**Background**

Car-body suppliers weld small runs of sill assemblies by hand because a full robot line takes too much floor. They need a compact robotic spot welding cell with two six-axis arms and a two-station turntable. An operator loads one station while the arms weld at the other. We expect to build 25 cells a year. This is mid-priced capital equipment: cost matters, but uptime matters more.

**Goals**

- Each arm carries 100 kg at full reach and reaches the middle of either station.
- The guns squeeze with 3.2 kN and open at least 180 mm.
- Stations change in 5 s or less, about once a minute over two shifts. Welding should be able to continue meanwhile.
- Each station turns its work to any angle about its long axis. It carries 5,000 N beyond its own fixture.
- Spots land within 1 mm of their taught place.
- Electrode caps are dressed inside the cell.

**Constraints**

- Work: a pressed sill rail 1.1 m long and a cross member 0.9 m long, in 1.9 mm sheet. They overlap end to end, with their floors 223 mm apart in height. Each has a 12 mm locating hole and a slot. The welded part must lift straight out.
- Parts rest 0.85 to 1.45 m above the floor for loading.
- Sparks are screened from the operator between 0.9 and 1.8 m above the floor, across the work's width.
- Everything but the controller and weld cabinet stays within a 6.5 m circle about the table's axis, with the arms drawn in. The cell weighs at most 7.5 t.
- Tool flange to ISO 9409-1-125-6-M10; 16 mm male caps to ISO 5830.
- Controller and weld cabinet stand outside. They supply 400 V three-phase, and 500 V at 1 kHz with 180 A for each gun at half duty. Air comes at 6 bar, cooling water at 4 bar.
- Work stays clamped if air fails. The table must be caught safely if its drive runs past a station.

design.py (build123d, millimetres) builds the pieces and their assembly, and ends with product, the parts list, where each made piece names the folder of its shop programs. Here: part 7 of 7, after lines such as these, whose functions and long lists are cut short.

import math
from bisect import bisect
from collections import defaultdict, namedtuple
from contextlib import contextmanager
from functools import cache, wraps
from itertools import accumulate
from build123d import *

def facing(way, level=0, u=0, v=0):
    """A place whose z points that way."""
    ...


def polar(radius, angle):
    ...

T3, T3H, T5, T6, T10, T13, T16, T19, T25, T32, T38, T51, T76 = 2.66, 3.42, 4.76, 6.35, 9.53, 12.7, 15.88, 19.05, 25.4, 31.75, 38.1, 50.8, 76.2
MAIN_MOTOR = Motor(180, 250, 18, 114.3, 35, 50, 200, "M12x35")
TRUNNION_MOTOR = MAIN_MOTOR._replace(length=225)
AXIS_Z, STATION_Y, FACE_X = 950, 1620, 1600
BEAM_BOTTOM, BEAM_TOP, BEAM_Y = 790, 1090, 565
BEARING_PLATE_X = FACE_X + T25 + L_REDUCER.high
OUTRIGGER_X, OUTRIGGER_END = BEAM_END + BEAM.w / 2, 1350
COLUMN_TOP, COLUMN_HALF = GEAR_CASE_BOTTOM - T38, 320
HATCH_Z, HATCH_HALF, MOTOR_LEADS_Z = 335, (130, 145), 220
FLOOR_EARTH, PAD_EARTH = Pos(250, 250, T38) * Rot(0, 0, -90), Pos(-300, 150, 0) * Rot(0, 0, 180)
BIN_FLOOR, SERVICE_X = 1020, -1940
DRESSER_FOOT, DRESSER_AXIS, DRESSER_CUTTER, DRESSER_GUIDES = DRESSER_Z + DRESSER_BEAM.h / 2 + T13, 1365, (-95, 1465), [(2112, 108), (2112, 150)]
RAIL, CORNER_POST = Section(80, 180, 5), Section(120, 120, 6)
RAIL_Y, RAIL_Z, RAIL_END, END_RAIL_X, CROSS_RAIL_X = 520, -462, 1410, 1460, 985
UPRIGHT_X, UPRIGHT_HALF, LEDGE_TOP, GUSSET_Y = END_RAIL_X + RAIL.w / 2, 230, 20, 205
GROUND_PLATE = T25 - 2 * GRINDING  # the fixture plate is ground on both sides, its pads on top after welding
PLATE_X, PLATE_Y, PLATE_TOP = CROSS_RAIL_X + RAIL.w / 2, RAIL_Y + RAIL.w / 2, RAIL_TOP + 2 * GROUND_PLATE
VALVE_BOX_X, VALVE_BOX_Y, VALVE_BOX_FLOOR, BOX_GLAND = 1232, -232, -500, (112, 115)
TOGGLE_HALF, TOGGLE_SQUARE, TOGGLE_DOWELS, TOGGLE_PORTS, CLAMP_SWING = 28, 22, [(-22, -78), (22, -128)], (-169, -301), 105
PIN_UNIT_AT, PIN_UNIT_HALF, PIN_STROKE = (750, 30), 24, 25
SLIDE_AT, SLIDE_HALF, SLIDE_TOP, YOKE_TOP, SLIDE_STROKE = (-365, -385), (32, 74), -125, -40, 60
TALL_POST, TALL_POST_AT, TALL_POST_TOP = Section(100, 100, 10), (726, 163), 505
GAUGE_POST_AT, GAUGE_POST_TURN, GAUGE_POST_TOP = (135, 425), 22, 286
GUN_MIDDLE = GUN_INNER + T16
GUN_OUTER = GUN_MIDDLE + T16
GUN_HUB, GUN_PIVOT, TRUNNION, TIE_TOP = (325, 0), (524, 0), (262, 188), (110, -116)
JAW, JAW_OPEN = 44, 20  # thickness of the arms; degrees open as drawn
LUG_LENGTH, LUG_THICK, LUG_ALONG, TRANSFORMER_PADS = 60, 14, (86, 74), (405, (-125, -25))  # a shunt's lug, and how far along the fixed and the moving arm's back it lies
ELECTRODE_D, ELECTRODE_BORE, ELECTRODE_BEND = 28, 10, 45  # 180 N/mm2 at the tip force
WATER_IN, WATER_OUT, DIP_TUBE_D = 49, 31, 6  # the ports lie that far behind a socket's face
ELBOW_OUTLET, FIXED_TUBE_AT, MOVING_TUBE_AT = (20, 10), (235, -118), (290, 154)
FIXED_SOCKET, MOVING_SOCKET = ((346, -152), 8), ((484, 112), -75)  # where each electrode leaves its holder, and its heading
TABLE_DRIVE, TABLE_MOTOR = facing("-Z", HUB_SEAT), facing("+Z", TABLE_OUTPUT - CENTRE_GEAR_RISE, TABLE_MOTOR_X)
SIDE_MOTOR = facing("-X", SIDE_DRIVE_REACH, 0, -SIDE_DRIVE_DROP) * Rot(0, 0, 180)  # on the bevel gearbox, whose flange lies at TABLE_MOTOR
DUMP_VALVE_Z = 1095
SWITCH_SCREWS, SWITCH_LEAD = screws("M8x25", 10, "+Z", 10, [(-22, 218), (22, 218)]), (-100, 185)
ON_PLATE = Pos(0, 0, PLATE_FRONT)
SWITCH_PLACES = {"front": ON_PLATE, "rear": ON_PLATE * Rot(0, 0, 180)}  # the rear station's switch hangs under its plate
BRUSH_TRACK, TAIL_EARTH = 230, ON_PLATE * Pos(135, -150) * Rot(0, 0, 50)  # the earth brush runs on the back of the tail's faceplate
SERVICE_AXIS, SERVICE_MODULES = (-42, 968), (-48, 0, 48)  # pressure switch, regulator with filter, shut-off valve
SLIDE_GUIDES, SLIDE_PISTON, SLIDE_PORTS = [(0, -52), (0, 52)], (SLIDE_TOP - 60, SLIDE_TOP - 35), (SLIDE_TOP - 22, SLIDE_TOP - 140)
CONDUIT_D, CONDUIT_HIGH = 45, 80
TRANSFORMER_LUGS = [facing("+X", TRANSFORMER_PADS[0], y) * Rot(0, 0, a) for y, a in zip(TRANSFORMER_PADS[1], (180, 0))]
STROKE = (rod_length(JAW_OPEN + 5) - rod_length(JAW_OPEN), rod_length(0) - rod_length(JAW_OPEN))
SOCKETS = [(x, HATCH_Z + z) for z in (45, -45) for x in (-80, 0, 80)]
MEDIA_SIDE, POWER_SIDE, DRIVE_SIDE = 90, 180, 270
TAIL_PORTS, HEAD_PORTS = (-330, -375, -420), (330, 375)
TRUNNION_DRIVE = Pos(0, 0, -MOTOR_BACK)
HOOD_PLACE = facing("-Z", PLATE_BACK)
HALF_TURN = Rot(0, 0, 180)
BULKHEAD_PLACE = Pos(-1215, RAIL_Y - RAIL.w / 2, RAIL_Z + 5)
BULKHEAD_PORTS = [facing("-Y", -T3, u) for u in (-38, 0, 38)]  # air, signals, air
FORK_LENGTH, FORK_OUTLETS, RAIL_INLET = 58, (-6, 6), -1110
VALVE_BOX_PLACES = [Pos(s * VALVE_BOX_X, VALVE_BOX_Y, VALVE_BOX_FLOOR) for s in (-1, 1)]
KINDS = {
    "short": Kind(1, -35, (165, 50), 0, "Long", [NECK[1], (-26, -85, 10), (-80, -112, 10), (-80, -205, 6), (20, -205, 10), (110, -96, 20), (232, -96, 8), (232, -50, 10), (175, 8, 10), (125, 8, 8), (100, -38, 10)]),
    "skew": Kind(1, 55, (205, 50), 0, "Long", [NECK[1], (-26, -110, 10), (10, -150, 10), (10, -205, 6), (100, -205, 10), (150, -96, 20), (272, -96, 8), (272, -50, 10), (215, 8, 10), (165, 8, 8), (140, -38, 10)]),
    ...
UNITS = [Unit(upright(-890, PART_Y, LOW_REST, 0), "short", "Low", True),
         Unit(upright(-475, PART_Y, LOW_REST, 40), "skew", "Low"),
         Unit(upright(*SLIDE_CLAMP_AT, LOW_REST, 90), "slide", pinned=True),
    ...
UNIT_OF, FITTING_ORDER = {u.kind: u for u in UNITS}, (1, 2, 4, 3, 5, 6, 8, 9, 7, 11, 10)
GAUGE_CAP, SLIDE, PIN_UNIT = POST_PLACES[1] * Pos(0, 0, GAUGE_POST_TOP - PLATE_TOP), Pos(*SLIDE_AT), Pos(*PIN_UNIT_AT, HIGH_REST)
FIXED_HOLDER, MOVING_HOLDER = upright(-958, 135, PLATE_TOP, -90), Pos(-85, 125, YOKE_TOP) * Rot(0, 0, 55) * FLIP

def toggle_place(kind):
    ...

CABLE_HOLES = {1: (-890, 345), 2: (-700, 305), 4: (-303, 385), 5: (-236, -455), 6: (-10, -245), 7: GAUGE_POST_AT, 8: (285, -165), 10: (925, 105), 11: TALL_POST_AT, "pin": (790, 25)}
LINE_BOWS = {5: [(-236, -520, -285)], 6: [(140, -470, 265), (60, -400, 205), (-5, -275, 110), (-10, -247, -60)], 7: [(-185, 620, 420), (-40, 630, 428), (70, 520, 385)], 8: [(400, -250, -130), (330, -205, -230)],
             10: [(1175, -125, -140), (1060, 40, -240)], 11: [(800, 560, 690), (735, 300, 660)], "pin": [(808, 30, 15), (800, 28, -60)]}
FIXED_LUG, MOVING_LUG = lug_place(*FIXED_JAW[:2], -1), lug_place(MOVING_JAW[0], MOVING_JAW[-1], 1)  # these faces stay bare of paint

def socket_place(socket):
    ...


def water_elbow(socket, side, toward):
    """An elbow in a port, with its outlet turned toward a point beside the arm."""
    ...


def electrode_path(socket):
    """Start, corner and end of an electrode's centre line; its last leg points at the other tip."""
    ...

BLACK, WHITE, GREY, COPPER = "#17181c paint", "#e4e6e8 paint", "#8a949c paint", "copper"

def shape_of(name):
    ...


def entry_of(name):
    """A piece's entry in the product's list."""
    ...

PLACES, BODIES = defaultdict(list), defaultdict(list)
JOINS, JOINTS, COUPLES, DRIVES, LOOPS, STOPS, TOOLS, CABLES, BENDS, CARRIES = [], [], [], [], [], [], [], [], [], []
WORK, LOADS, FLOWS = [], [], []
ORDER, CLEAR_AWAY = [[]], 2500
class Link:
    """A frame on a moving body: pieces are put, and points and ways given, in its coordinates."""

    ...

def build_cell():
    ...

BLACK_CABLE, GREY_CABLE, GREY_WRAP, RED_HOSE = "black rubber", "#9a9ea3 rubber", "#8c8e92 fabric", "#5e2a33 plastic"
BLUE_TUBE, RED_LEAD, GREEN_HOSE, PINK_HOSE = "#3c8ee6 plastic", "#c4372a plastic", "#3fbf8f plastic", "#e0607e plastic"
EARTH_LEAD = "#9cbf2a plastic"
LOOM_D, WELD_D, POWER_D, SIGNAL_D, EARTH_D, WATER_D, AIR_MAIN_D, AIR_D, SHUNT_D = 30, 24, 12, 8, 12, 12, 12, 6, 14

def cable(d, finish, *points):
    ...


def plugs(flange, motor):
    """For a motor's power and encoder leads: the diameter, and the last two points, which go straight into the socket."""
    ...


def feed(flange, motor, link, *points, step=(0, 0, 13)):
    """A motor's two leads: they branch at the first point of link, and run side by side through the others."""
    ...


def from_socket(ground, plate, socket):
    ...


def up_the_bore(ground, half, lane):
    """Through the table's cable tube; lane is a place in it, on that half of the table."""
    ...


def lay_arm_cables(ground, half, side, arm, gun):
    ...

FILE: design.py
def lay_gun_cables(tool, jaw, actuator):
    horn, fixed, gap = -GUN_OUTER - 110, tool * Pos(*GUN_PIVOT), 8 - GUN_MIDDLE
    inside = lambda x, y, z: [tool.on(25, y, horn + z, way="+X"), tool.on(x, y, -GUN_OUTER - 45, way="+Z"), tool.on(x, y, gap - 12 * (x > 90), way="+Z")]
    cable(WELD_D, BLACK_CABLE, *inside(75, -9, 6), tool.on(72, -50, 0, way="-Y"))
    cable(POWER_D, BLACK_CABLE, *inside(75, 12, 6), tool.on(62, 35, -25), actuator.on(-170, -95, 0, way="+Y"), actuator.on(-170, -52, 0, way="+Y"))
    for k, finish in enumerate((GREEN_HOSE, BLACK_CABLE)):  # flow and return, to the manifold
        cable(WATER_D, finish, *inside(100 + 16 * k, -7, -14 + 6 * k), tool.on(85 + 14 * k, -35 - 6 * k, gap, way=(-0.7, -1, 0)), tool.on(50 + 14 * k, -125, gap, way="-Y"),
              tool.on(35 + 14 * k, -190, -25 - 25 * k), tool.on(85, -190, 11 - 44 * k, way="+X"))
    for pad, lug, bow in ((TRANSFORMER_LUGS[0], fixed * FIXED_LUG, (455, -200)), (TRANSFORMER_LUGS[1], jaw * MOVING_LUG, (449, 162))):
        for z in (-SHUNT_D, 0, SHUNT_D):  # a shunt's three strands run from lug to lug
            ends = [side.on(LUG_LENGTH / 2, z * side.way("Y").dot(tool.way("Z")), LUG_THICK / 2, way=way) for side, way in ((tool * pad, "+X"), (lug, "-X"))]
            cable(SHUNT_D, COPPER, ends[0], tool.on(*bow, z, way="+X"), ends[1])
    for z, finish in ((1, GREEN_HOSE), (-1, PINK_HOSE)):  # water: a hose to each arm, then a tube along it
        side = z * (JAW / 2 + WATER_D / 2 + 1)
        for arm, socket, start, bow, root, along in (
                (fixed, FIXED_SOCKET, 11, [fixed.on(-70, -210, z * 35), fixed.on(30, -200, z * 40)], (95, -105), FIXED_TUBE_AT),
                (jaw, MOVING_SOCKET, 33, [tool.on(380, -190, z * 115), tool.on(430, -110, z * 125), tool.on(470, 70, z * 100)], (95, 105), MOVING_TUBE_AT)):
            elbow = arm * water_elbow(socket, z, along)
            cable(WATER_D, finish, tool.on(255, -190, z * start, way="+X"), *bow, arm.on(*root, side, way="+X"))
            cable(8, GREY_CABLE, arm.on(*root, side, way="+X"), arm.on(*along, side), elbow.on(ELBOW_OUTLET[0], 0, ELBOW_OUTLET[1], way="-X"))
    for arm, socket in ((fixed, FIXED_SOCKET), (jaw, MOVING_SOCKET)):  # PTFE dip tubes 6 x 4
        start, corner, end = electrode_path(socket)
        first, last = (corner - start).normalized(), (end - corner).normalized()
        setback = ELECTRODE_BEND * math.tan(math.radians(first.get_angle(last) / 2))
        cable(DIP_TUBE_D, "white plastic", (arm * socket_place(socket)).on(0, 0, 4 - WATER_IN, way="+Z"), arm.on(*(corner - first * setback), way=first),
              arm.on(*(corner + last * setback), way=last), arm.on(*(end + last * 4), way=last))


def clamp_leads(toggle):
    """Where a clamp's two air tubes and its switch lead leave it."""
    return [toggle * facing("+Y", y, 0, z) for y, z in ((98, TOGGLE_PORTS[1]), (98, TOGGLE_PORTS[0]), (90, -125))]


def lay_conduit(cradle):
    """Four air tubes from the bulkhead, and a switch lead, run in the conduit to the slide and the clamp that it carries."""
    carriage = Link(cradle.body.replace("trunnion", "slide"), cradle.place)
    first, last, box = cradle * FIXED_HOLDER * Pos(0, 0, CONDUIT_HIGH), carriage * SLIDE * MOVING_HOLDER * Pos(0, 0, CONDUIT_HIGH), cradle * VALVE_BOX_PLACES[0]
    cable(CONDUIT_D, BLACK_CABLE, first.on(-24, 0, 0, way="+X"), first.on(30, 0, 0, way="+X"), cradle.on(-985, -190, -275), cradle.on(-850, -410, -295), cradle.on(-640, -450, -285),
          last.on(-30, 0, 0, way="+X"), last.on(24, 0, 0, way="+X"))
    gland, high = BOX_GLAND
    from_box = lambda k: [box.on(55, 160, 80), *[box.on(gland - 12 + 6.2 * k, y, high + 15, way="+Y") for y in (235, 265)]]
    for k, (port, v) in enumerate((port, v) for port in BULKHEAD_PORTS[::2] for v in FORK_OUTLETS):
        fitting, (a, b) = cradle * BULKHEAD_PLACE * port, polar(7, 90 * k)
        cable(AIR_D, BLUE_TUBE, *from_box(k), *[cradle.on(RAIL_INLET + a, RAIL_Y + b, RAIL_Z - RAIL.h / 2 + z, way="+Z") for z in (-25, 20)], fitting.on(0, 0.5 * v, -40, way="+Z"), fitting.on(0, 0.5 * v, -8, way="+Z"))
        cable(AIR_D, BLUE_TUBE, fitting.on(0, v, FORK_LENGTH - 15, way="+Z"), fitting.on(0, v, FORK_LENGTH + 5, way="+Z"), cradle.on(-1080 + 2 * a, 300, -320 + 2 * b), first.on(-70, a, b, way="+X"), first.on(-24, a, b, way="+X"))
    cable(5, RED_LEAD, *from_box(4), cradle.on(-1090, 230, -330), first.on(-70, 0, 0, way="+X"), first.on(-24, 0, 0, way="+X"))
    unit = UNIT_OF["slide"]
    for k, (lead, (d, finish)) in enumerate(zip(clamp_leads(carriage * unit.place * toggle_place("slide")), ((AIR_D, BLUE_TUBE), (AIR_D, BLUE_TUBE), (5, RED_LEAD)))):
        cable(d, finish, last.on(24, 7 * k - 7, 4, way="+X"), carriage.on(-415 - 7 * k, -205, -170, way="-Z"), carriage.on(-480, -225 - 7 * k, -262 + 22 * k, way="-X"),
              carriage.on(-630, -225 - 7 * k, -285 + 55 * k, way="-X"), lead.on(0, 0, 0, way="-Z"))
    for k, z in enumerate(SLIDE_PORTS):
        cable(AIR_D, BLUE_TUBE, last.on(24, 7 * k - 4, -5, way="+X"), carriage.on(-365, -215 + 8 * k, -150), cradle.on(-315 + 7 * k, -310, -235, way="-Y"), cradle.on(-312 + 7 * k, -475, z, way="-Y"),
              (cradle * SLIDE).on(17, -SLIDE_HALF[1] - 14, z, way="+Y"))


def lay_fixture_lines(cradle):
    """Each cylinder has two air tubes and a switch lead; they run under the plate to the nearer valve box."""
    under, (gland, high), rows = PLATE_TOP - GROUND_PLATE - 12, BOX_GLAND, defaultdict(int)
    for k, (number, (x, y)) in enumerate(CABLE_HOLES.items()):
        unit = number != "pin" and UNITS[number - 1]
        leads = clamp_leads(cradle * unit.place * toggle_place(unit.kind)) if unit else [cradle * PIN_UNIT * facing("+X", PIN_UNIT_HALF + out, 0, z) for out, z in ((12, -189), (12, -67), (0, -45))]
        post = {"top": TALL_POST_TOP, "gauge": GAUGE_POST_TOP}.get(unit and unit.kind)
        side = 1 if x > 150 else -1
        box, lane, level = cradle * VALVE_BOX_PLACES[side > 0], 130 + 8 * k, high - 18 + 6.4 * rows[side]
        rows[side] += 1
        for lead, dx, d, finish in zip(leads, (-6.2, 0, 6.2), (AIR_D, AIR_D, 5), (BLACK_CABLE, RED_LEAD, BLACK_CABLE)):
            bows = [cradle.on(u + dx, v, w + dx) for u, v, w in LINE_BOWS.get(number, ())] + ([cradle.on(x + dx, y, post + 30, way="-Z")] if post else [])
            cable(d, finish, lead.on(0, 0, 0, way="+Z"), *bows, cradle.on(x + dx, y, PLATE_TOP + 5, way="-Z"), cradle.on(x + dx, y, under + 12, way="-Z"), cradle.on(x + dx + 30 * side, (3 * y + lane) / 4, under - 15 * (200 < abs(x) < 880)),
                  cradle.on(side * 940, lane, under + dx, way=(side, 0, 0)), cradle.on(side * 1040, lane, under + dx, way=(side, 0, 0)), *[box.on(-side * gland + dx, at, level, way="-Y") for at in (265, 235)], box.on(-side * 55, 160, 80))
    lay_conduit(cradle)
    # From the rotary joint to one box and on to the other: an air tube of 8 and the bus cable with its two 24 V branches, in one sleeve
    boxes = [cradle * place for place in VALVE_BOX_PLACES]
    cable(16, BLACK_CABLE, cradle.on(BEARING_PLATE_X + 180, 0, 0, way="-X"), cradle.on(UPRIGHT_X - 5, 0, 0, way="-X"), cradle.on(1440, 70, -150), cradle.on(1370, 110, -350),
          *[boxes[1].on(gland + 9, at, high, way="-Y") for at in (265, 235)], boxes[1].on(55, 160, 80))
    cable(16, BLACK_CABLE, boxes[1].on(35, 163, 80, way="+Y"), *[boxes[1].on(gland - 9, at, high, way="+Y") for at in (235, 265)], cradle.on(1250, 330, -380), cradle.on(1040, 380, under, way="-X"),
          cradle.on(-1040, 380, under, way="-X"), cradle.on(-1300, 250, -400), *[boxes[0].on(-gland, at, high, way="-Y") for at in (265, 235)], boxes[0].on(-55, 160, 80))


def lay_station_cables(half, head, tail, cradle, air):
    """From the middle of the table over the cross tubes, and through the outriggers to headstock and tailstock, or over them to the dresser."""
    def across(side, y):
        return [half.on(0, 0, 1000, way="+Z"), half.on(side * 160, y / 2, 1110), half.on(side * 400, y, 1102, way=(side, 0, 0)), half.on(side * 1600, y, 1104, way=(side, 0, 0))]

    def outrigger(side, y, z):
        return [half.on(side * (OUTRIGGER_X - 45), y, 1140), *[half.on(side * OUTRIGGER_X, y, BEAM_TOP + rise, way="-Z") for rise in (8, -15)], half.on(side * 1780, -600, 900), half.on(side * 1780, -1300, z, way="-Y")]

    for k, (y, (d, plug)) in enumerate(zip(HEAD_PORTS, plugs(head * TRUNNION_DRIVE, TRUNNION_MOTOR))):
        cable(d, BLACK_CABLE, *across(-1, -y), *outrigger(-1, -y, 835 + 33 * k), half.on(-1840 - 22 * k, -1500, 750), *plug)
    hood, (bus, switch, hose) = tail * HOOD_PLACE, TAIL_PORTS
    for d, finish, start, y, port in ((16, BLACK_CABLE, across(1, bus), bus, -75), (AIR_MAIN_D, BLUE_TUBE, [*air, half.on(1620, hose, 1104, way="+X")], hose, -47)):
        cable(d, finish, *start, *outrigger(1, y, AXIS_Z - port), *[hood.on(x, port, 45, way="+X") for x in (-238, -195)], hood.on(-130, port + 20, 70), hood.on(-60, 0, 165 + port, way="+X"))
    station = cradle.body.split()[0]
    seat, in_hood = tail * SWITCH_PLACES[station], [(-170, 150, -75)] if station == "front" else [(-190, 90, -65), (-130, -110, -60), (30, -175, -80)]
    cable(6, BLACK_CABLE, *across(1, switch), *outrigger(1, switch, 0)[:-1], half.on(1780, -1340, 1060, way="-Y"), *[tail.on(*at) for at in in_hood],
          *[seat.on(*SWITCH_LEAD, z, way="+Z") for z in (-T32 - 8, 10)], seat.on(-115, 225, 46), seat.on(-78, 255, 49, way="+X"))
    ends = ([half.on(1850, 170, 1080), half.on(1890, 200, 1270), half.on(1900, 112, 1365, way="-Y")],  # the dresser's motor, its sensor and valve, and its blow-off air
            [half.on(1850, 130, 1170), half.on(1880, 150, 1400), half.on(2040, 140, 1480), half.on(2084, 190, 1480, way="+Y")],
            [half.on(1822, -62, 1200, way="+Z"), half.on(1880, -62, DRESSER_FOOT + 30, way="+X")])
    for k, end in enumerate(ends):
        start = air if k == 2 else across(1, bus + 18 + 12 * k)[:-1]
        cable(10, GREY_CABLE if k else BLACK_CABLE, *start, half.on(1560, -240 - 12 * k, 1104, way="+X"), half.on(1720, -200, 1110 + 12 * k), *[half.on(1828, -20, 1108 + 12 * k, way="+Y")] * (k < 2), *end)
    cable(EARTH_D, EARTH_LEAD, (tail * TAIL_EARTH).on(36, 0, 7, way="+X"), tail.on(262, -75, 30), (tail * ON_PLATE).on(BRUSH_TRACK + 26, -8, 35, way="+Y"))
    lay_fixture_lines(cradle)


def lay_cables(ground, halves, arms, guns, stations):
    table = halves[0]
    cable(24, BLACK_CABLE, *from_socket(ground, POWER_SIDE, 4), *up_the_bore(ground, table, (0, 0)), table.on(0, 0, 1000, way="+Z"))
    x, z = SOCKETS[5]
    feed(ground * HALF_TURN * TABLE_MOTOR * SIDE_MOTOR, MAIN_MOTOR, ground, (-x, COLUMN_HALF - 8, z - 6), (-x, 200, z - 6), *[(-out, 0, MOTOR_LEADS_Z - 6) for out in (220, 300, 350, 560)])
    cable(EARTH_D, EARTH_LEAD, *from_socket(ground, MEDIA_SIDE, 5), ground.on(200, 60, 110), (ground * FLOOR_EARTH).on(36, 0, 7, way="-X"))
    # Air goes through the service unit and the dump valve to a tee, and from there to each station's rotary joint and dresser
    tee = table.on(-1480, -270, 1104)
    cable(AIR_MAIN_D, BLUE_TUBE, *from_socket(ground, MEDIA_SIDE, 4), *up_the_bore(ground, table, (-6.5, 42)), table.on(-160, 200, 1110), table.on(-400, 260, 1102, way="-X"), table.on(-1600, 260, 1104, way="-X"),
          table.on(-1810, 190, 1112), table.on(-1830, 50, 1100), table.on(-1828, -35, 1040), table.on(-1835, -42, 985), table.on(SERVICE_X + 70, -42, 968, way="-X"))
    cable(AIR_MAIN_D, BLUE_TUBE, table.on(SERVICE_X - 70, -42, 968, way="-X"), table.on(SERVICE_X - 108, -42, 1030, way="+Z"), table.on(SERVICE_X - 58, -42, DUMP_VALVE_Z, way="+X"))
    cable(AIR_MAIN_D, BLUE_TUBE, table.on(SERVICE_X + 58, -42, DUMP_VALVE_Z, way="+X"), table.on(-1845, -120, 1105), table.on(-1790, -270, 1112, way="+X"), tee)
    cable(SIGNAL_D, GREY_CABLE, table.on(0, 0, 1000, way="+Z"), table.on(-160, 190, 1125), table.on(-400, 245, 1102, way="-X"), table.on(-1600, 245, 1104, way="-X"), table.on(-1800, 150, 1125),
          table.on(-1850, -70, 1130), table.on(SERVICE_X + 45, -85, DUMP_VALVE_Z + 17, way="-X"))  # the stop circuit's two channels, and the valve's feedback
    cable(6, GREY_CABLE, table.on(-1800, 150, 1125), table.on(-1838, -110, 1100), table.on(-1832, -235, 960), table.on(-1835, -260, 790), table.on(-1860, -200, 745), table.on(-1900, -150, 800),
          table.on(-1960, -120, 850), table.on(SERVICE_X + SERVICE_MODULES[0], -95, SERVICE_AXIS[1] - 45, way="+Z"))  # the pressure switch's lead hangs in a loop
    branches = ([tee, table.on(1400, -270, 1104, way="+X")], [tee, table.on(-1430, -150, 1104), table.on(-1430, 170, 1104, way="+Y")])
    for side, (half, arm, gun, station) in enumerate(zip(halves, arms, guns, stations)):
        lay_arm_cables(ground, half, side, arm, gun)
        lay_station_cables(half, *station, branches[side])

# Taught points, counted from the pose as drawn: S, L, U, B and T; R turns against B
PARKED = {"right": (0, -8, -22, 18, 0), "left": (0, -8, -22, 18, 0)}
OVER = {"right": (1.6, 5.7, 1.5, 9.8, 26.3), "left": (30, 35.7, -41.2, 24.9, -79.5)}
SPOT = {"right": (-7.43, 13.53, 1.62, -1.02, 15.53), "left": (28.03, 40.68, -41.57, 22.35, -81.61)}
WELD_TILT, SHUT = -10, round(STROKE[1] - 1.9, 2)


def taught(points, trunnion=0):
    move = {"front trunnion": trunnion}
    for arm, (s, l, u, b, t) in points.items():
        move |= {f"{arm} {axis}": value for axis, value in zip("SLURBT", (s, l, u, -b, b, t))}
    return move


def guns_at(stroke):
    return {f"{arm} gun": stroke for arm in SPOT}


def clamps_at(angle):
    return {f"front clamp {k}": angle for k, unit in enumerate(UNITS, 1) if KINDS[unit.kind].pivot}


def pins_at(drawn):
    return {"front slide": -SLIDE_STROKE * drawn, "front pin": -PIN_STROKE * drawn}


# The cradle tips; the right gun welds the web and the left one the lap; the fixture lets go of the part, and the table changes stations
SHOW = [{"move": move, "seconds": seconds} for move, seconds in (
    (taught(PARKED), 0.6), (taught(OVER, WELD_TILT), 0.9), (taught(SPOT, WELD_TILT), 0.4), (guns_at(SHUT), 0.3), (guns_at(0), 0.3), (taught(OVER, WELD_TILT), 0.4),
    (taught(PARKED), 0.9), (clamps_at(CLAMP_SWING), 0.9), (pins_at(True) | {"table": 180}, 2))]


# These pairs are screwed up and set, and their dowel holes are then reamed through both
REAMED_TOGETHER = [["Faceplate", "Ledge"], ["Elbow", "Motor plate"], ["Wrist cheek", "Wrist housing"], ["Rest angle", "Rest spacer"], ["Stem", "Tall riser"],
                   *[["Fixture plate", other] for other in ("Plate pad", "Riser foot", "Post foot", "Slide foot")],
                   *[["Rest angle", f"{kind.title()} blade"] for kind in KINDS if kind != "slide"],
                   *[[f"{kind.title()} blade", {"flat": "Stem", "gauge": "Gauge plate", "top": "Tall post", "slide": "Slide bridge"}.get(kind, f"{u.riser} riser")] for kind, u in UNIT_OF.items()]]


def copies(name):
    return [place * shape_of(name) for place in PLACES[name]]


if __name__ == "__main__":
    build_cell()
    assembly = Compound(children=[
        *copies("Floor plate"),  # Floor plate
        *copies("Column side"),  # Column side
        *copies("Column rib"),  # Column rib
        *copies("Column top"),  # Column top
        *copies("Stop post"),  # Stop post
        *copies("Gear case"),  # Gear case
        *copies("Table tube seal"),  # Table tube seal
        *copies("Grease nipple"),  # Grease nipple
        *copies("Grease plug"),  # Grease plug
        *copies("Earth stud"),  # Earth stud
        *copies("Table reducer case"),  # Table reducer case
        *copies("Table reducer output"),  # Table reducer output
        *copies("Table reducer input"),  # Table reducer input
        *copies("Table main bearing"),  # Table main bearing
        *copies("Table lip seal"),  # Table lip seal
        *copies("Screw M20x110"),  # Screw M20x110
        *copies("Bevel gearbox case"),  # Bevel gearbox case
        *copies("Bevel gearbox output"),  # Bevel gearbox output
        *copies("Bevel gearbox input"),  # Bevel gearbox input
        *copies("Main pinion"),  # Main pinion
        *copies("Screw M12x35"),  # Screw M12x35
        *copies("Hatch"),  # Hatch
        *copies("Button screw M6x12"),  # Button screw M6x12
        *copies("Socket plate"),  # Socket plate
        *copies("Hose coupling"),  # Hose coupling
        *copies("Supply socket"),  # Supply socket
        *copies("Socket nut"),  # Socket nut
        *copies("Drive cover"),  # Drive cover
        *copies("Main motor stator"),  # Main motor stator
        *copies("Main motor rotor"),  # Main motor rotor
        *copies("Main motor brake"),  # Main motor brake
        *copies("Main motor encoder"),  # Main motor encoder
        *copies("Table plate"),  # Table plate
        *copies("Hub plate"),  # Hub plate
        *copies("Stop dog"),  # Stop dog
        *copies("Long beam"),  # Long beam
        *copies("Centre tube"),  # Centre tube
        *copies("Arm tube"),  # Arm tube
        *copies("Arm pad"),  # Arm pad
        *copies("Outrigger"),  # Outrigger
        *copies("Centre post"),  # Centre post
        *copies("Strip holder"),  # Strip holder
        *copies("Dresser beam"),  # Dresser beam
        *copies("Dresser post"),  # Dresser post
        *copies("Dresser pad"),  # Dresser pad
        *copies("Bin hanger"),  # Bin hanger
        *copies("Service plate"),  # Service plate
        *copies("Headstock plate"),  # Headstock plate
        *copies("Tailstock plate"),  # Tailstock plate
        *copies("Sill"),  # Sill
        *copies("Wall post"),  # Wall post
        *copies("Wall rail"),  # Wall rail
        *copies("Eye pad"),  # Eye pad
        *copies("Eye bolt"),  # Eye bolt
        *copies("Grommet"),  # Grommet
        *copies("Post edge strip"),  # Post edge strip
        *copies("Chain eye"),  # Chain eye
        *copies("Dowel 16x40"),  # Dowel 16x40
        *copies("Stop buffer"),  # Stop buffer
        *copies("Screw M10x35"),  # Screw M10x35
        *copies("Screw M16x80"),  # Screw M16x80
        *copies("Dresser bracket"),  # Dresser bracket
        *copies("Tip dresser"),  # Tip dresser
        *copies("Dresser motor"),  # Dresser motor
        *copies("Dresser grille"),  # Dresser grille
        *copies("Dresser sensor"),  # Dresser sensor
        *copies("Dresser nozzle"),  # Dresser nozzle
        *copies("Dresser guide"),  # Dresser guide
        *copies("Screw M8x25"),  # Screw M8x25
        *copies("Chip bin"),  # Chip bin
        *copies("Air service unit"),  # Air service unit
        *copies("Filter bowl"),  # Filter bowl
        *copies("Air gauge"),  # Air gauge
        *copies("Pressure switch"),  # Pressure switch
        *copies("Screw M6x16"),  # Screw M6x16
        *copies("Dump valve"),  # Dump valve
        *copies("Junction tray"),  # Junction tray
        *copies("Connector panel"),  # Connector panel
        *copies("Tray edge strip"),  # Tray edge strip
        *copies("Arm socket"),  # Arm socket
        *copies("Arm plug"),  # Arm plug
        *copies("Water valve"),  # Water valve
        *copies("Board pillar"),  # Board pillar
        *copies("Backup board"),  # Backup board
        *copies("Screw M3x6"),  # Screw M3x6
        *copies("Lid pillar"),  # Lid pillar
        *copies("Junction lid"),  # Junction lid
        *copies("Arm base"),  # Arm base
        *copies("S reducer case"),  # S reducer case
        *copies("S reducer output"),  # S reducer output
        *copies("S reducer input"),  # S reducer input
        *copies("S main bearing"),  # S main bearing
        *copies("S lip seal"),  # S lip seal
        *copies("Screw M12x45"),  # Screw M12x45
        *copies("Screw M20x60"),  # Screw M20x60
        *copies("Swivel body"),  # Swivel body
        *copies("S tube seal"),  # S tube seal
        *copies("S case seal"),  # S case seal
        *copies("Screw M16x60"),  # Screw M16x60
        *copies("L reducer case"),  # L reducer case
        *copies("L reducer output"),  # L reducer output
        *copies("L reducer input"),  # L reducer input
        *copies("L main bearing"),  # L main bearing
        *copies("L lip seal"),  # L lip seal
        *copies("Screw M12x50"),  # Screw M12x50
        *copies("Shoulder motor stator"),  # Shoulder motor stator
        *copies("Shoulder motor rotor"),  # Shoulder motor rotor
        *copies("Shoulder motor brake"),  # Shoulder motor brake
        *copies("Shoulder motor encoder"),  # Shoulder motor encoder
        *copies("Lower arm"),  # Lower arm
        *copies("Screw M16x50"),  # Screw M16x50
        *copies("Elbow"),  # Elbow
        *copies("U reducer case"),  # U reducer case
        *copies("U reducer output"),  # U reducer output
        *copies("U reducer input"),  # U reducer input
        *copies("U main bearing"),  # U main bearing
        *copies("U lip seal"),  # U lip seal
        *copies("Screw M10x40"),  # Screw M10x40
        *copies("Bearing 6001 inner"),  # Bearing 6001 inner
        *copies("Bearing 6001 outer"),  # Bearing 6001 outer
        *copies("R reducer case"),  # R reducer case
        *copies("R reducer output"),  # R reducer output
        *copies("R reducer input"),  # R reducer input
        *copies("R main bearing"),  # R main bearing
        *copies("R lip seal"),  # R lip seal
        *copies("R wheel"),  # R wheel
        *copies("Tube bush"),  # Tube bush
        *copies("Screw M8x35"),  # Screw M8x35
        *copies("Forearm"),  # Forearm
        *copies("Bearing 6005 inner"),  # Bearing 6005 inner
        *copies("Bearing 6005 outer"),  # Bearing 6005 outer
        *copies("Dowel 6x24"),  # Dowel 6x24
        *copies("Wrist base"),  # Wrist base
        *copies("Bend tube"),  # Bend tube
        *copies("Shaft bush"),  # Shaft bush
        *copies("Shaft collar"),  # Shaft collar
        *copies("Bearing 6305 inner"),  # Bearing 6305 inner
        *copies("Bearing 6305 outer"),  # Bearing 6305 outer
        *copies("Mitre spacer"),  # Mitre spacer
        *copies("Key 8"),  # Key 8
        *copies("Large mitre gear"),  # Large mitre gear
        *copies("Set screw M6"),  # Set screw M6
        *copies("Twist shaft"),  # Twist shaft
        *copies("Key 4"),  # Key 4
        *copies("Small mitre gear"),  # Small mitre gear
        *copies("Set screw M4"),  # Set screw M4
        *copies("Bearing retainer"),  # Bearing retainer
        *copies("Cross shaft"),  # Cross shaft
        *copies("Bearing 6004 inner"),  # Bearing 6004 inner
        *copies("Bearing 6004 outer"),  # Bearing 6004 outer
        *copies("B reducer case"),  # B reducer case
        *copies("B reducer output"),  # B reducer output
        *copies("B reducer input"),  # B reducer input
        *copies("B main bearing"),  # B main bearing
        *copies("B lip seal"),  # B lip seal
        *copies("Wrist cheek"),  # Wrist cheek
        *copies("Screw M10x25"),  # Screw M10x25
        *copies("Wrist housing"),  # Wrist housing
        *copies("T reducer case"),  # T reducer case
        *copies("T reducer output"),  # T reducer output
        *copies("T reducer input"),  # T reducer input
        *copies("T main bearing"),  # T main bearing
        *copies("T lip seal"),  # T lip seal
        *copies("Screw M6x25"),  # Screw M6x25
        *copies("Dowel 12x40"),  # Dowel 12x40
        *copies("Bearing 6811 inner"),  # Bearing 6811 inner
        *copies("Bearing 6811 outer"),  # Bearing 6811 outer
        *copies("Side case"),  # Side case
        *copies("Side gear"),  # Side gear
        *copies("Circlip 12"),  # Circlip 12
        *copies("Circlip 42"),  # Circlip 42
        *copies("Side cover"),  # Side cover
        *copies("Screw M8x45"),  # Screw M8x45
        *copies("Tool flange"),  # Tool flange
        *copies("Dowel 10"),  # Dowel 10
        *copies("R pinion"),  # R pinion
        *copies("Thrust ring"),  # Thrust ring
        *copies("B wheel"),  # B wheel
        *copies("B pinion"),  # B pinion
        *copies("T wheel"),  # T wheel
        *copies("Dowel 8x30"),  # Dowel 8x30
        *copies("Motor plate"),  # Motor plate
        *copies("Bearing 6007 inner"),  # Bearing 6007 inner
        *copies("Bearing 6007 outer"),  # Bearing 6007 outer
        *copies("Wrist motor stator"),  # Wrist motor stator
        *copies("Wrist motor rotor"),  # Wrist motor rotor
        *copies("Wrist motor brake"),  # Wrist motor brake
        *copies("Wrist motor encoder"),  # Wrist motor encoder
        *copies("T pinion"),  # T pinion
        *copies("Shoulder cover"),  # Shoulder cover
        *copies("Button screw M6x20"),  # Button screw M6x20
        *copies("Elbow cover"),  # Elbow cover
        *copies("Cable spool"),  # Cable spool
        *copies("Screw M12x110"),  # Screw M12x110
        *copies("Bundle bracket"),  # Bundle bracket
        *copies("Screw M8x16"),  # Screw M8x16
        *copies("Twin clamp"),  # Twin clamp
        *copies("Nut M6"),  # Nut M6
        *copies("Dress post"),  # Dress post
        *copies("Dress plate"),  # Dress plate
        *copies("Screw M8x110"),  # Screw M8x110
        *copies("Hose retractor"),  # Hose retractor
        *copies("Hose clamp"),  # Hose clamp
        *copies("Hose sleeve"),  # Hose sleeve
        *copies("Shield carrier"),  # Shield carrier
        *copies("Shield"),  # Shield
        *copies("Shield lip"),  # Shield lip
        *copies("Shield brace"),  # Shield brace
        *copies("Shield ring"),  # Shield ring
        *copies("Screw M10x30"),  # Screw M10x30
        *copies("Shield wiper"),  # Shield wiper
        *copies("Wiper bar"),  # Wiper bar
        *copies("Button screw M4x10"),  # Button screw M4x10
        *copies("Wall panel"),  # Wall panel
        *copies("Button screw M5x10"),  # Button screw M5x10
        *copies("Centre panel"),  # Centre panel
        *copies("Trunnion reducer case"),  # Trunnion reducer case
        *copies("Trunnion reducer output"),  # Trunnion reducer output
        *copies("Trunnion reducer input"),  # Trunnion reducer input
        *copies("Trunnion main bearing"),  # Trunnion main bearing
        *copies("Trunnion lip seal"),  # Trunnion lip seal
        *copies("Guard ring"),  # Guard ring
        *copies("Motor adapter"),  # Motor adapter
        *copies("Screw M10x60"),  # Screw M10x60
        *copies("Trunnion motor stator"),  # Trunnion motor stator
        *copies("Trunnion motor rotor"),  # Trunnion motor rotor
        *copies("Trunnion motor brake"),  # Trunnion motor brake
        *copies("Trunnion motor encoder"),  # Trunnion motor encoder
        *copies("Tail bearing housing"),  # Tail bearing housing
        *copies("Tail bearing insert"),  # Tail bearing insert
        *copies("Screw M16x45"),  # Screw M16x45
        *copies("Tail spindle"),  # Tail spindle
        *copies("Rotary joint case"),  # Rotary joint case
        *copies("Rotary joint rotor"),  # Rotary joint rotor
        *copies("Hood"),  # Hood
        *copies("Position switch"),  # Position switch
        *copies("Earth brush"),  # Earth brush
        *copies("Faceplate"),  # Faceplate
        *copies("Ledge"),  # Ledge
        *copies("Dowel 16"),  # Dowel 16
        *copies("Front rail"),  # Front rail
        *copies("Cross rail"),  # Cross rail
        *copies("Back rail"),  # Back rail
        *copies("Plate pad"),  # Plate pad
        *copies("Corner post"),  # Corner post
        *copies("Corner cap"),  # Corner cap
        *copies("End rail"),  # End rail
        *copies("Upright"),  # Upright
        *copies("Gusset"),  # Gusset
        *copies("Hanger"),  # Hanger
        *copies("Box tray"),  # Box tray
        *copies("Rail cover"),  # Rail cover
        *copies("Bulkhead plate"),  # Bulkhead plate
        *copies("Air fork"),  # Air fork
        *copies("Signal socket"),  # Signal socket
        *copies("Valve box"),  # Valve box
        *copies("Valve box lid"),  # Valve box lid
        *copies("Valve box lock"),  # Valve box lock
        *copies("Valve terminal"),  # Valve terminal
        *copies("Fixture plate"),  # Fixture plate
        *copies("Conduit holder"),  # Conduit holder
        *copies("Riser foot"),  # Riser foot
        *copies("Low riser"),  # Low riser
        *copies("Short blade"),  # Short blade
        *copies("Rest angle"),  # Rest angle
        *copies("Pin block"),  # Pin block
        *copies("Locating pin"),  # Locating pin
        *copies("Shim pack"),  # Shim pack
        *copies("Screw M8x30"),  # Screw M8x30
        *copies("Clamp head"),  # Clamp head
        *copies("Clamp shaft"),  # Clamp shaft
        *copies("Clamp cylinder"),  # Clamp cylinder
        *copies("Skew blade"),  # Skew blade
        *copies("Rest block"),  # Rest block
        *copies("Slide foot"),  # Slide foot
        *copies("Slide stand"),  # Slide stand
        *copies("Slide rib"),  # Slide rib
        *copies("Slide cylinder"),  # Slide cylinder
        *copies("Slide yoke"),  # Slide yoke
        *copies("Slide bridge"),  # Slide bridge
        *copies("Slide blade"),  # Slide blade
        *copies("Rest spacer"),  # Rest spacer
        *copies("Long blade"),  # Long blade
        *copies("Left clamp head"),  # Left clamp head
        *copies("Tall riser"),  # Tall riser
        *copies("Stem"),  # Stem
        *copies("Flat blade"),  # Flat blade
        *copies("Straight clamp shaft"),  # Straight clamp shaft
        *copies("High riser"),  # High riser
        *copies("Low blade"),  # Low blade
        *copies("Middle riser"),  # Middle riser
        *copies("Rest blade"),  # Rest blade
        *copies("Post foot"),  # Post foot
        *copies("Gauge post"),  # Gauge post
        *copies("Post flare"),  # Post flare
        *copies("Gauge plate"),  # Gauge plate
        *copies("Gauge blade"),  # Gauge blade
        *copies("Screw M12x40"),  # Screw M12x40
        *copies("Tall post"),  # Tall post
        *copies("Post cap"),  # Post cap
        *copies("Pin unit spacer"),  # Pin unit spacer
        *copies("Pin cylinder head"),  # Pin cylinder head
        *copies("Pin cylinder rod"),  # Pin cylinder rod
        *copies("Pin cylinder barrel"),  # Pin cylinder barrel
        *copies("Screw M8x120"),  # Screw M8x120
        *copies("Top blade"),  # Top blade
        *copies("Rail workpiece"),  # Rail workpiece
        *copies("Cross workpiece"),  # Cross workpiece
        *copies("Long pressure pad"),  # Long pressure pad
        *copies("Short clamp arm"),  # Short clamp arm
        *copies("Skew clamp arm"),  # Skew clamp arm
        *copies("Arm packer"),  # Arm packer
        *copies("Slide clamp arm"),  # Slide clamp arm
        *copies("Long clamp arm"),  # Long clamp arm
        *copies("Short pressure pad"),  # Short pressure pad
        *copies("Flat clamp arm"),  # Flat clamp arm
        *copies("Low clamp arm"),  # Low clamp arm
        *copies("Gauge clamp arm"),  # Gauge clamp arm
        *copies("Top clamp arm"),  # Top clamp arm
        *copies("Insulating plate"),  # Insulating plate
        *copies("Gun adapter"),  # Gun adapter
        *copies("Insulating sleeve"),  # Insulating sleeve
        *copies("Weld transformer"),  # Weld transformer
        *copies("Water manifold"),  # Water manifold
        *copies("Shunt lug"),  # Shunt lug
        *copies("Gun cheek"),  # Gun cheek
        *copies("Pivot spacer"),  # Pivot spacer
        *copies("Fixed gun arm"),  # Fixed gun arm
        *copies("Tie pin"),  # Tie pin
        *copies("Electrode cap"),  # Electrode cap
        *copies("Fixed holder"),  # Fixed holder
        *copies("Adapter O-ring"),  # Adapter O-ring
        *copies("Electrode adapter"),  # Electrode adapter
        *copies("Water elbow"),  # Water elbow
        *copies("Fixed electrode"),  # Fixed electrode
        *copies("Thrust washer"),  # Thrust washer
        *copies("Moving gun arm"),  # Moving gun arm
        *copies("Pivot bush"),  # Pivot bush
        *copies("Eye bush"),  # Eye bush
        *copies("Moving holder"),  # Moving holder
        *copies("Moving electrode"),  # Moving electrode
        *copies("Actuator body"),  # Actuator body
        *copies("Actuator rod"),  # Actuator rod
        *copies("Actuator encoder"),  # Actuator encoder
        *copies("Pivot pin"),  # Pivot pin
        *copies("Pivot cap"),  # Pivot cap
        *copies("Screw M12x30"),  # Screw M12x30
        *copies("Trunnion bush"),  # Trunnion bush
        *copies("Button screw M8x12"),  # Button screw M8x12
        *copies("Gun hub"),  # Gun hub
        *copies("Gun side plate"),  # Gun side plate
        *copies("Screw M6x30"),  # Screw M6x30
        *copies("Tie spacer"),  # Tie spacer
        *copies("Tie rod"),  # Tie rod
        *copies("Gun horn plate"),  # Gun horn plate
        *copies("Cable horn"),  # Cable horn
    ])

    product = {
        "name": "Two-arm spot welding cell on an H-frame turntable",
        "yearly": 25,
        "pieces": {name: entry_of(name) for name in PLACES},
        "bodies": dict(BODIES),
        "joins": JOINS,
        "joints": JOINTS,
        "couples": COUPLES,
        "loops": LOOPS,
        "stops": STOPS,
        "bends": BENDS,
        "drives": DRIVES,
        "tools": TOOLS,
        "cables": CABLES,
        "carries": CARRIES,
        "tolerances": {"together": REAMED_TOGETHER},
        "order": ORDER[0],
        "show": SHOW,
        "stands": False,
        "mounted": ["Floor plate-1"],
        "spec": {"grams": 6_000_000,
                 "volts": 400, "mates": [["Tool flange-1", "PCD 125"]], "work": WORK, "loads": LOADS, "flows": FLOWS},
    }
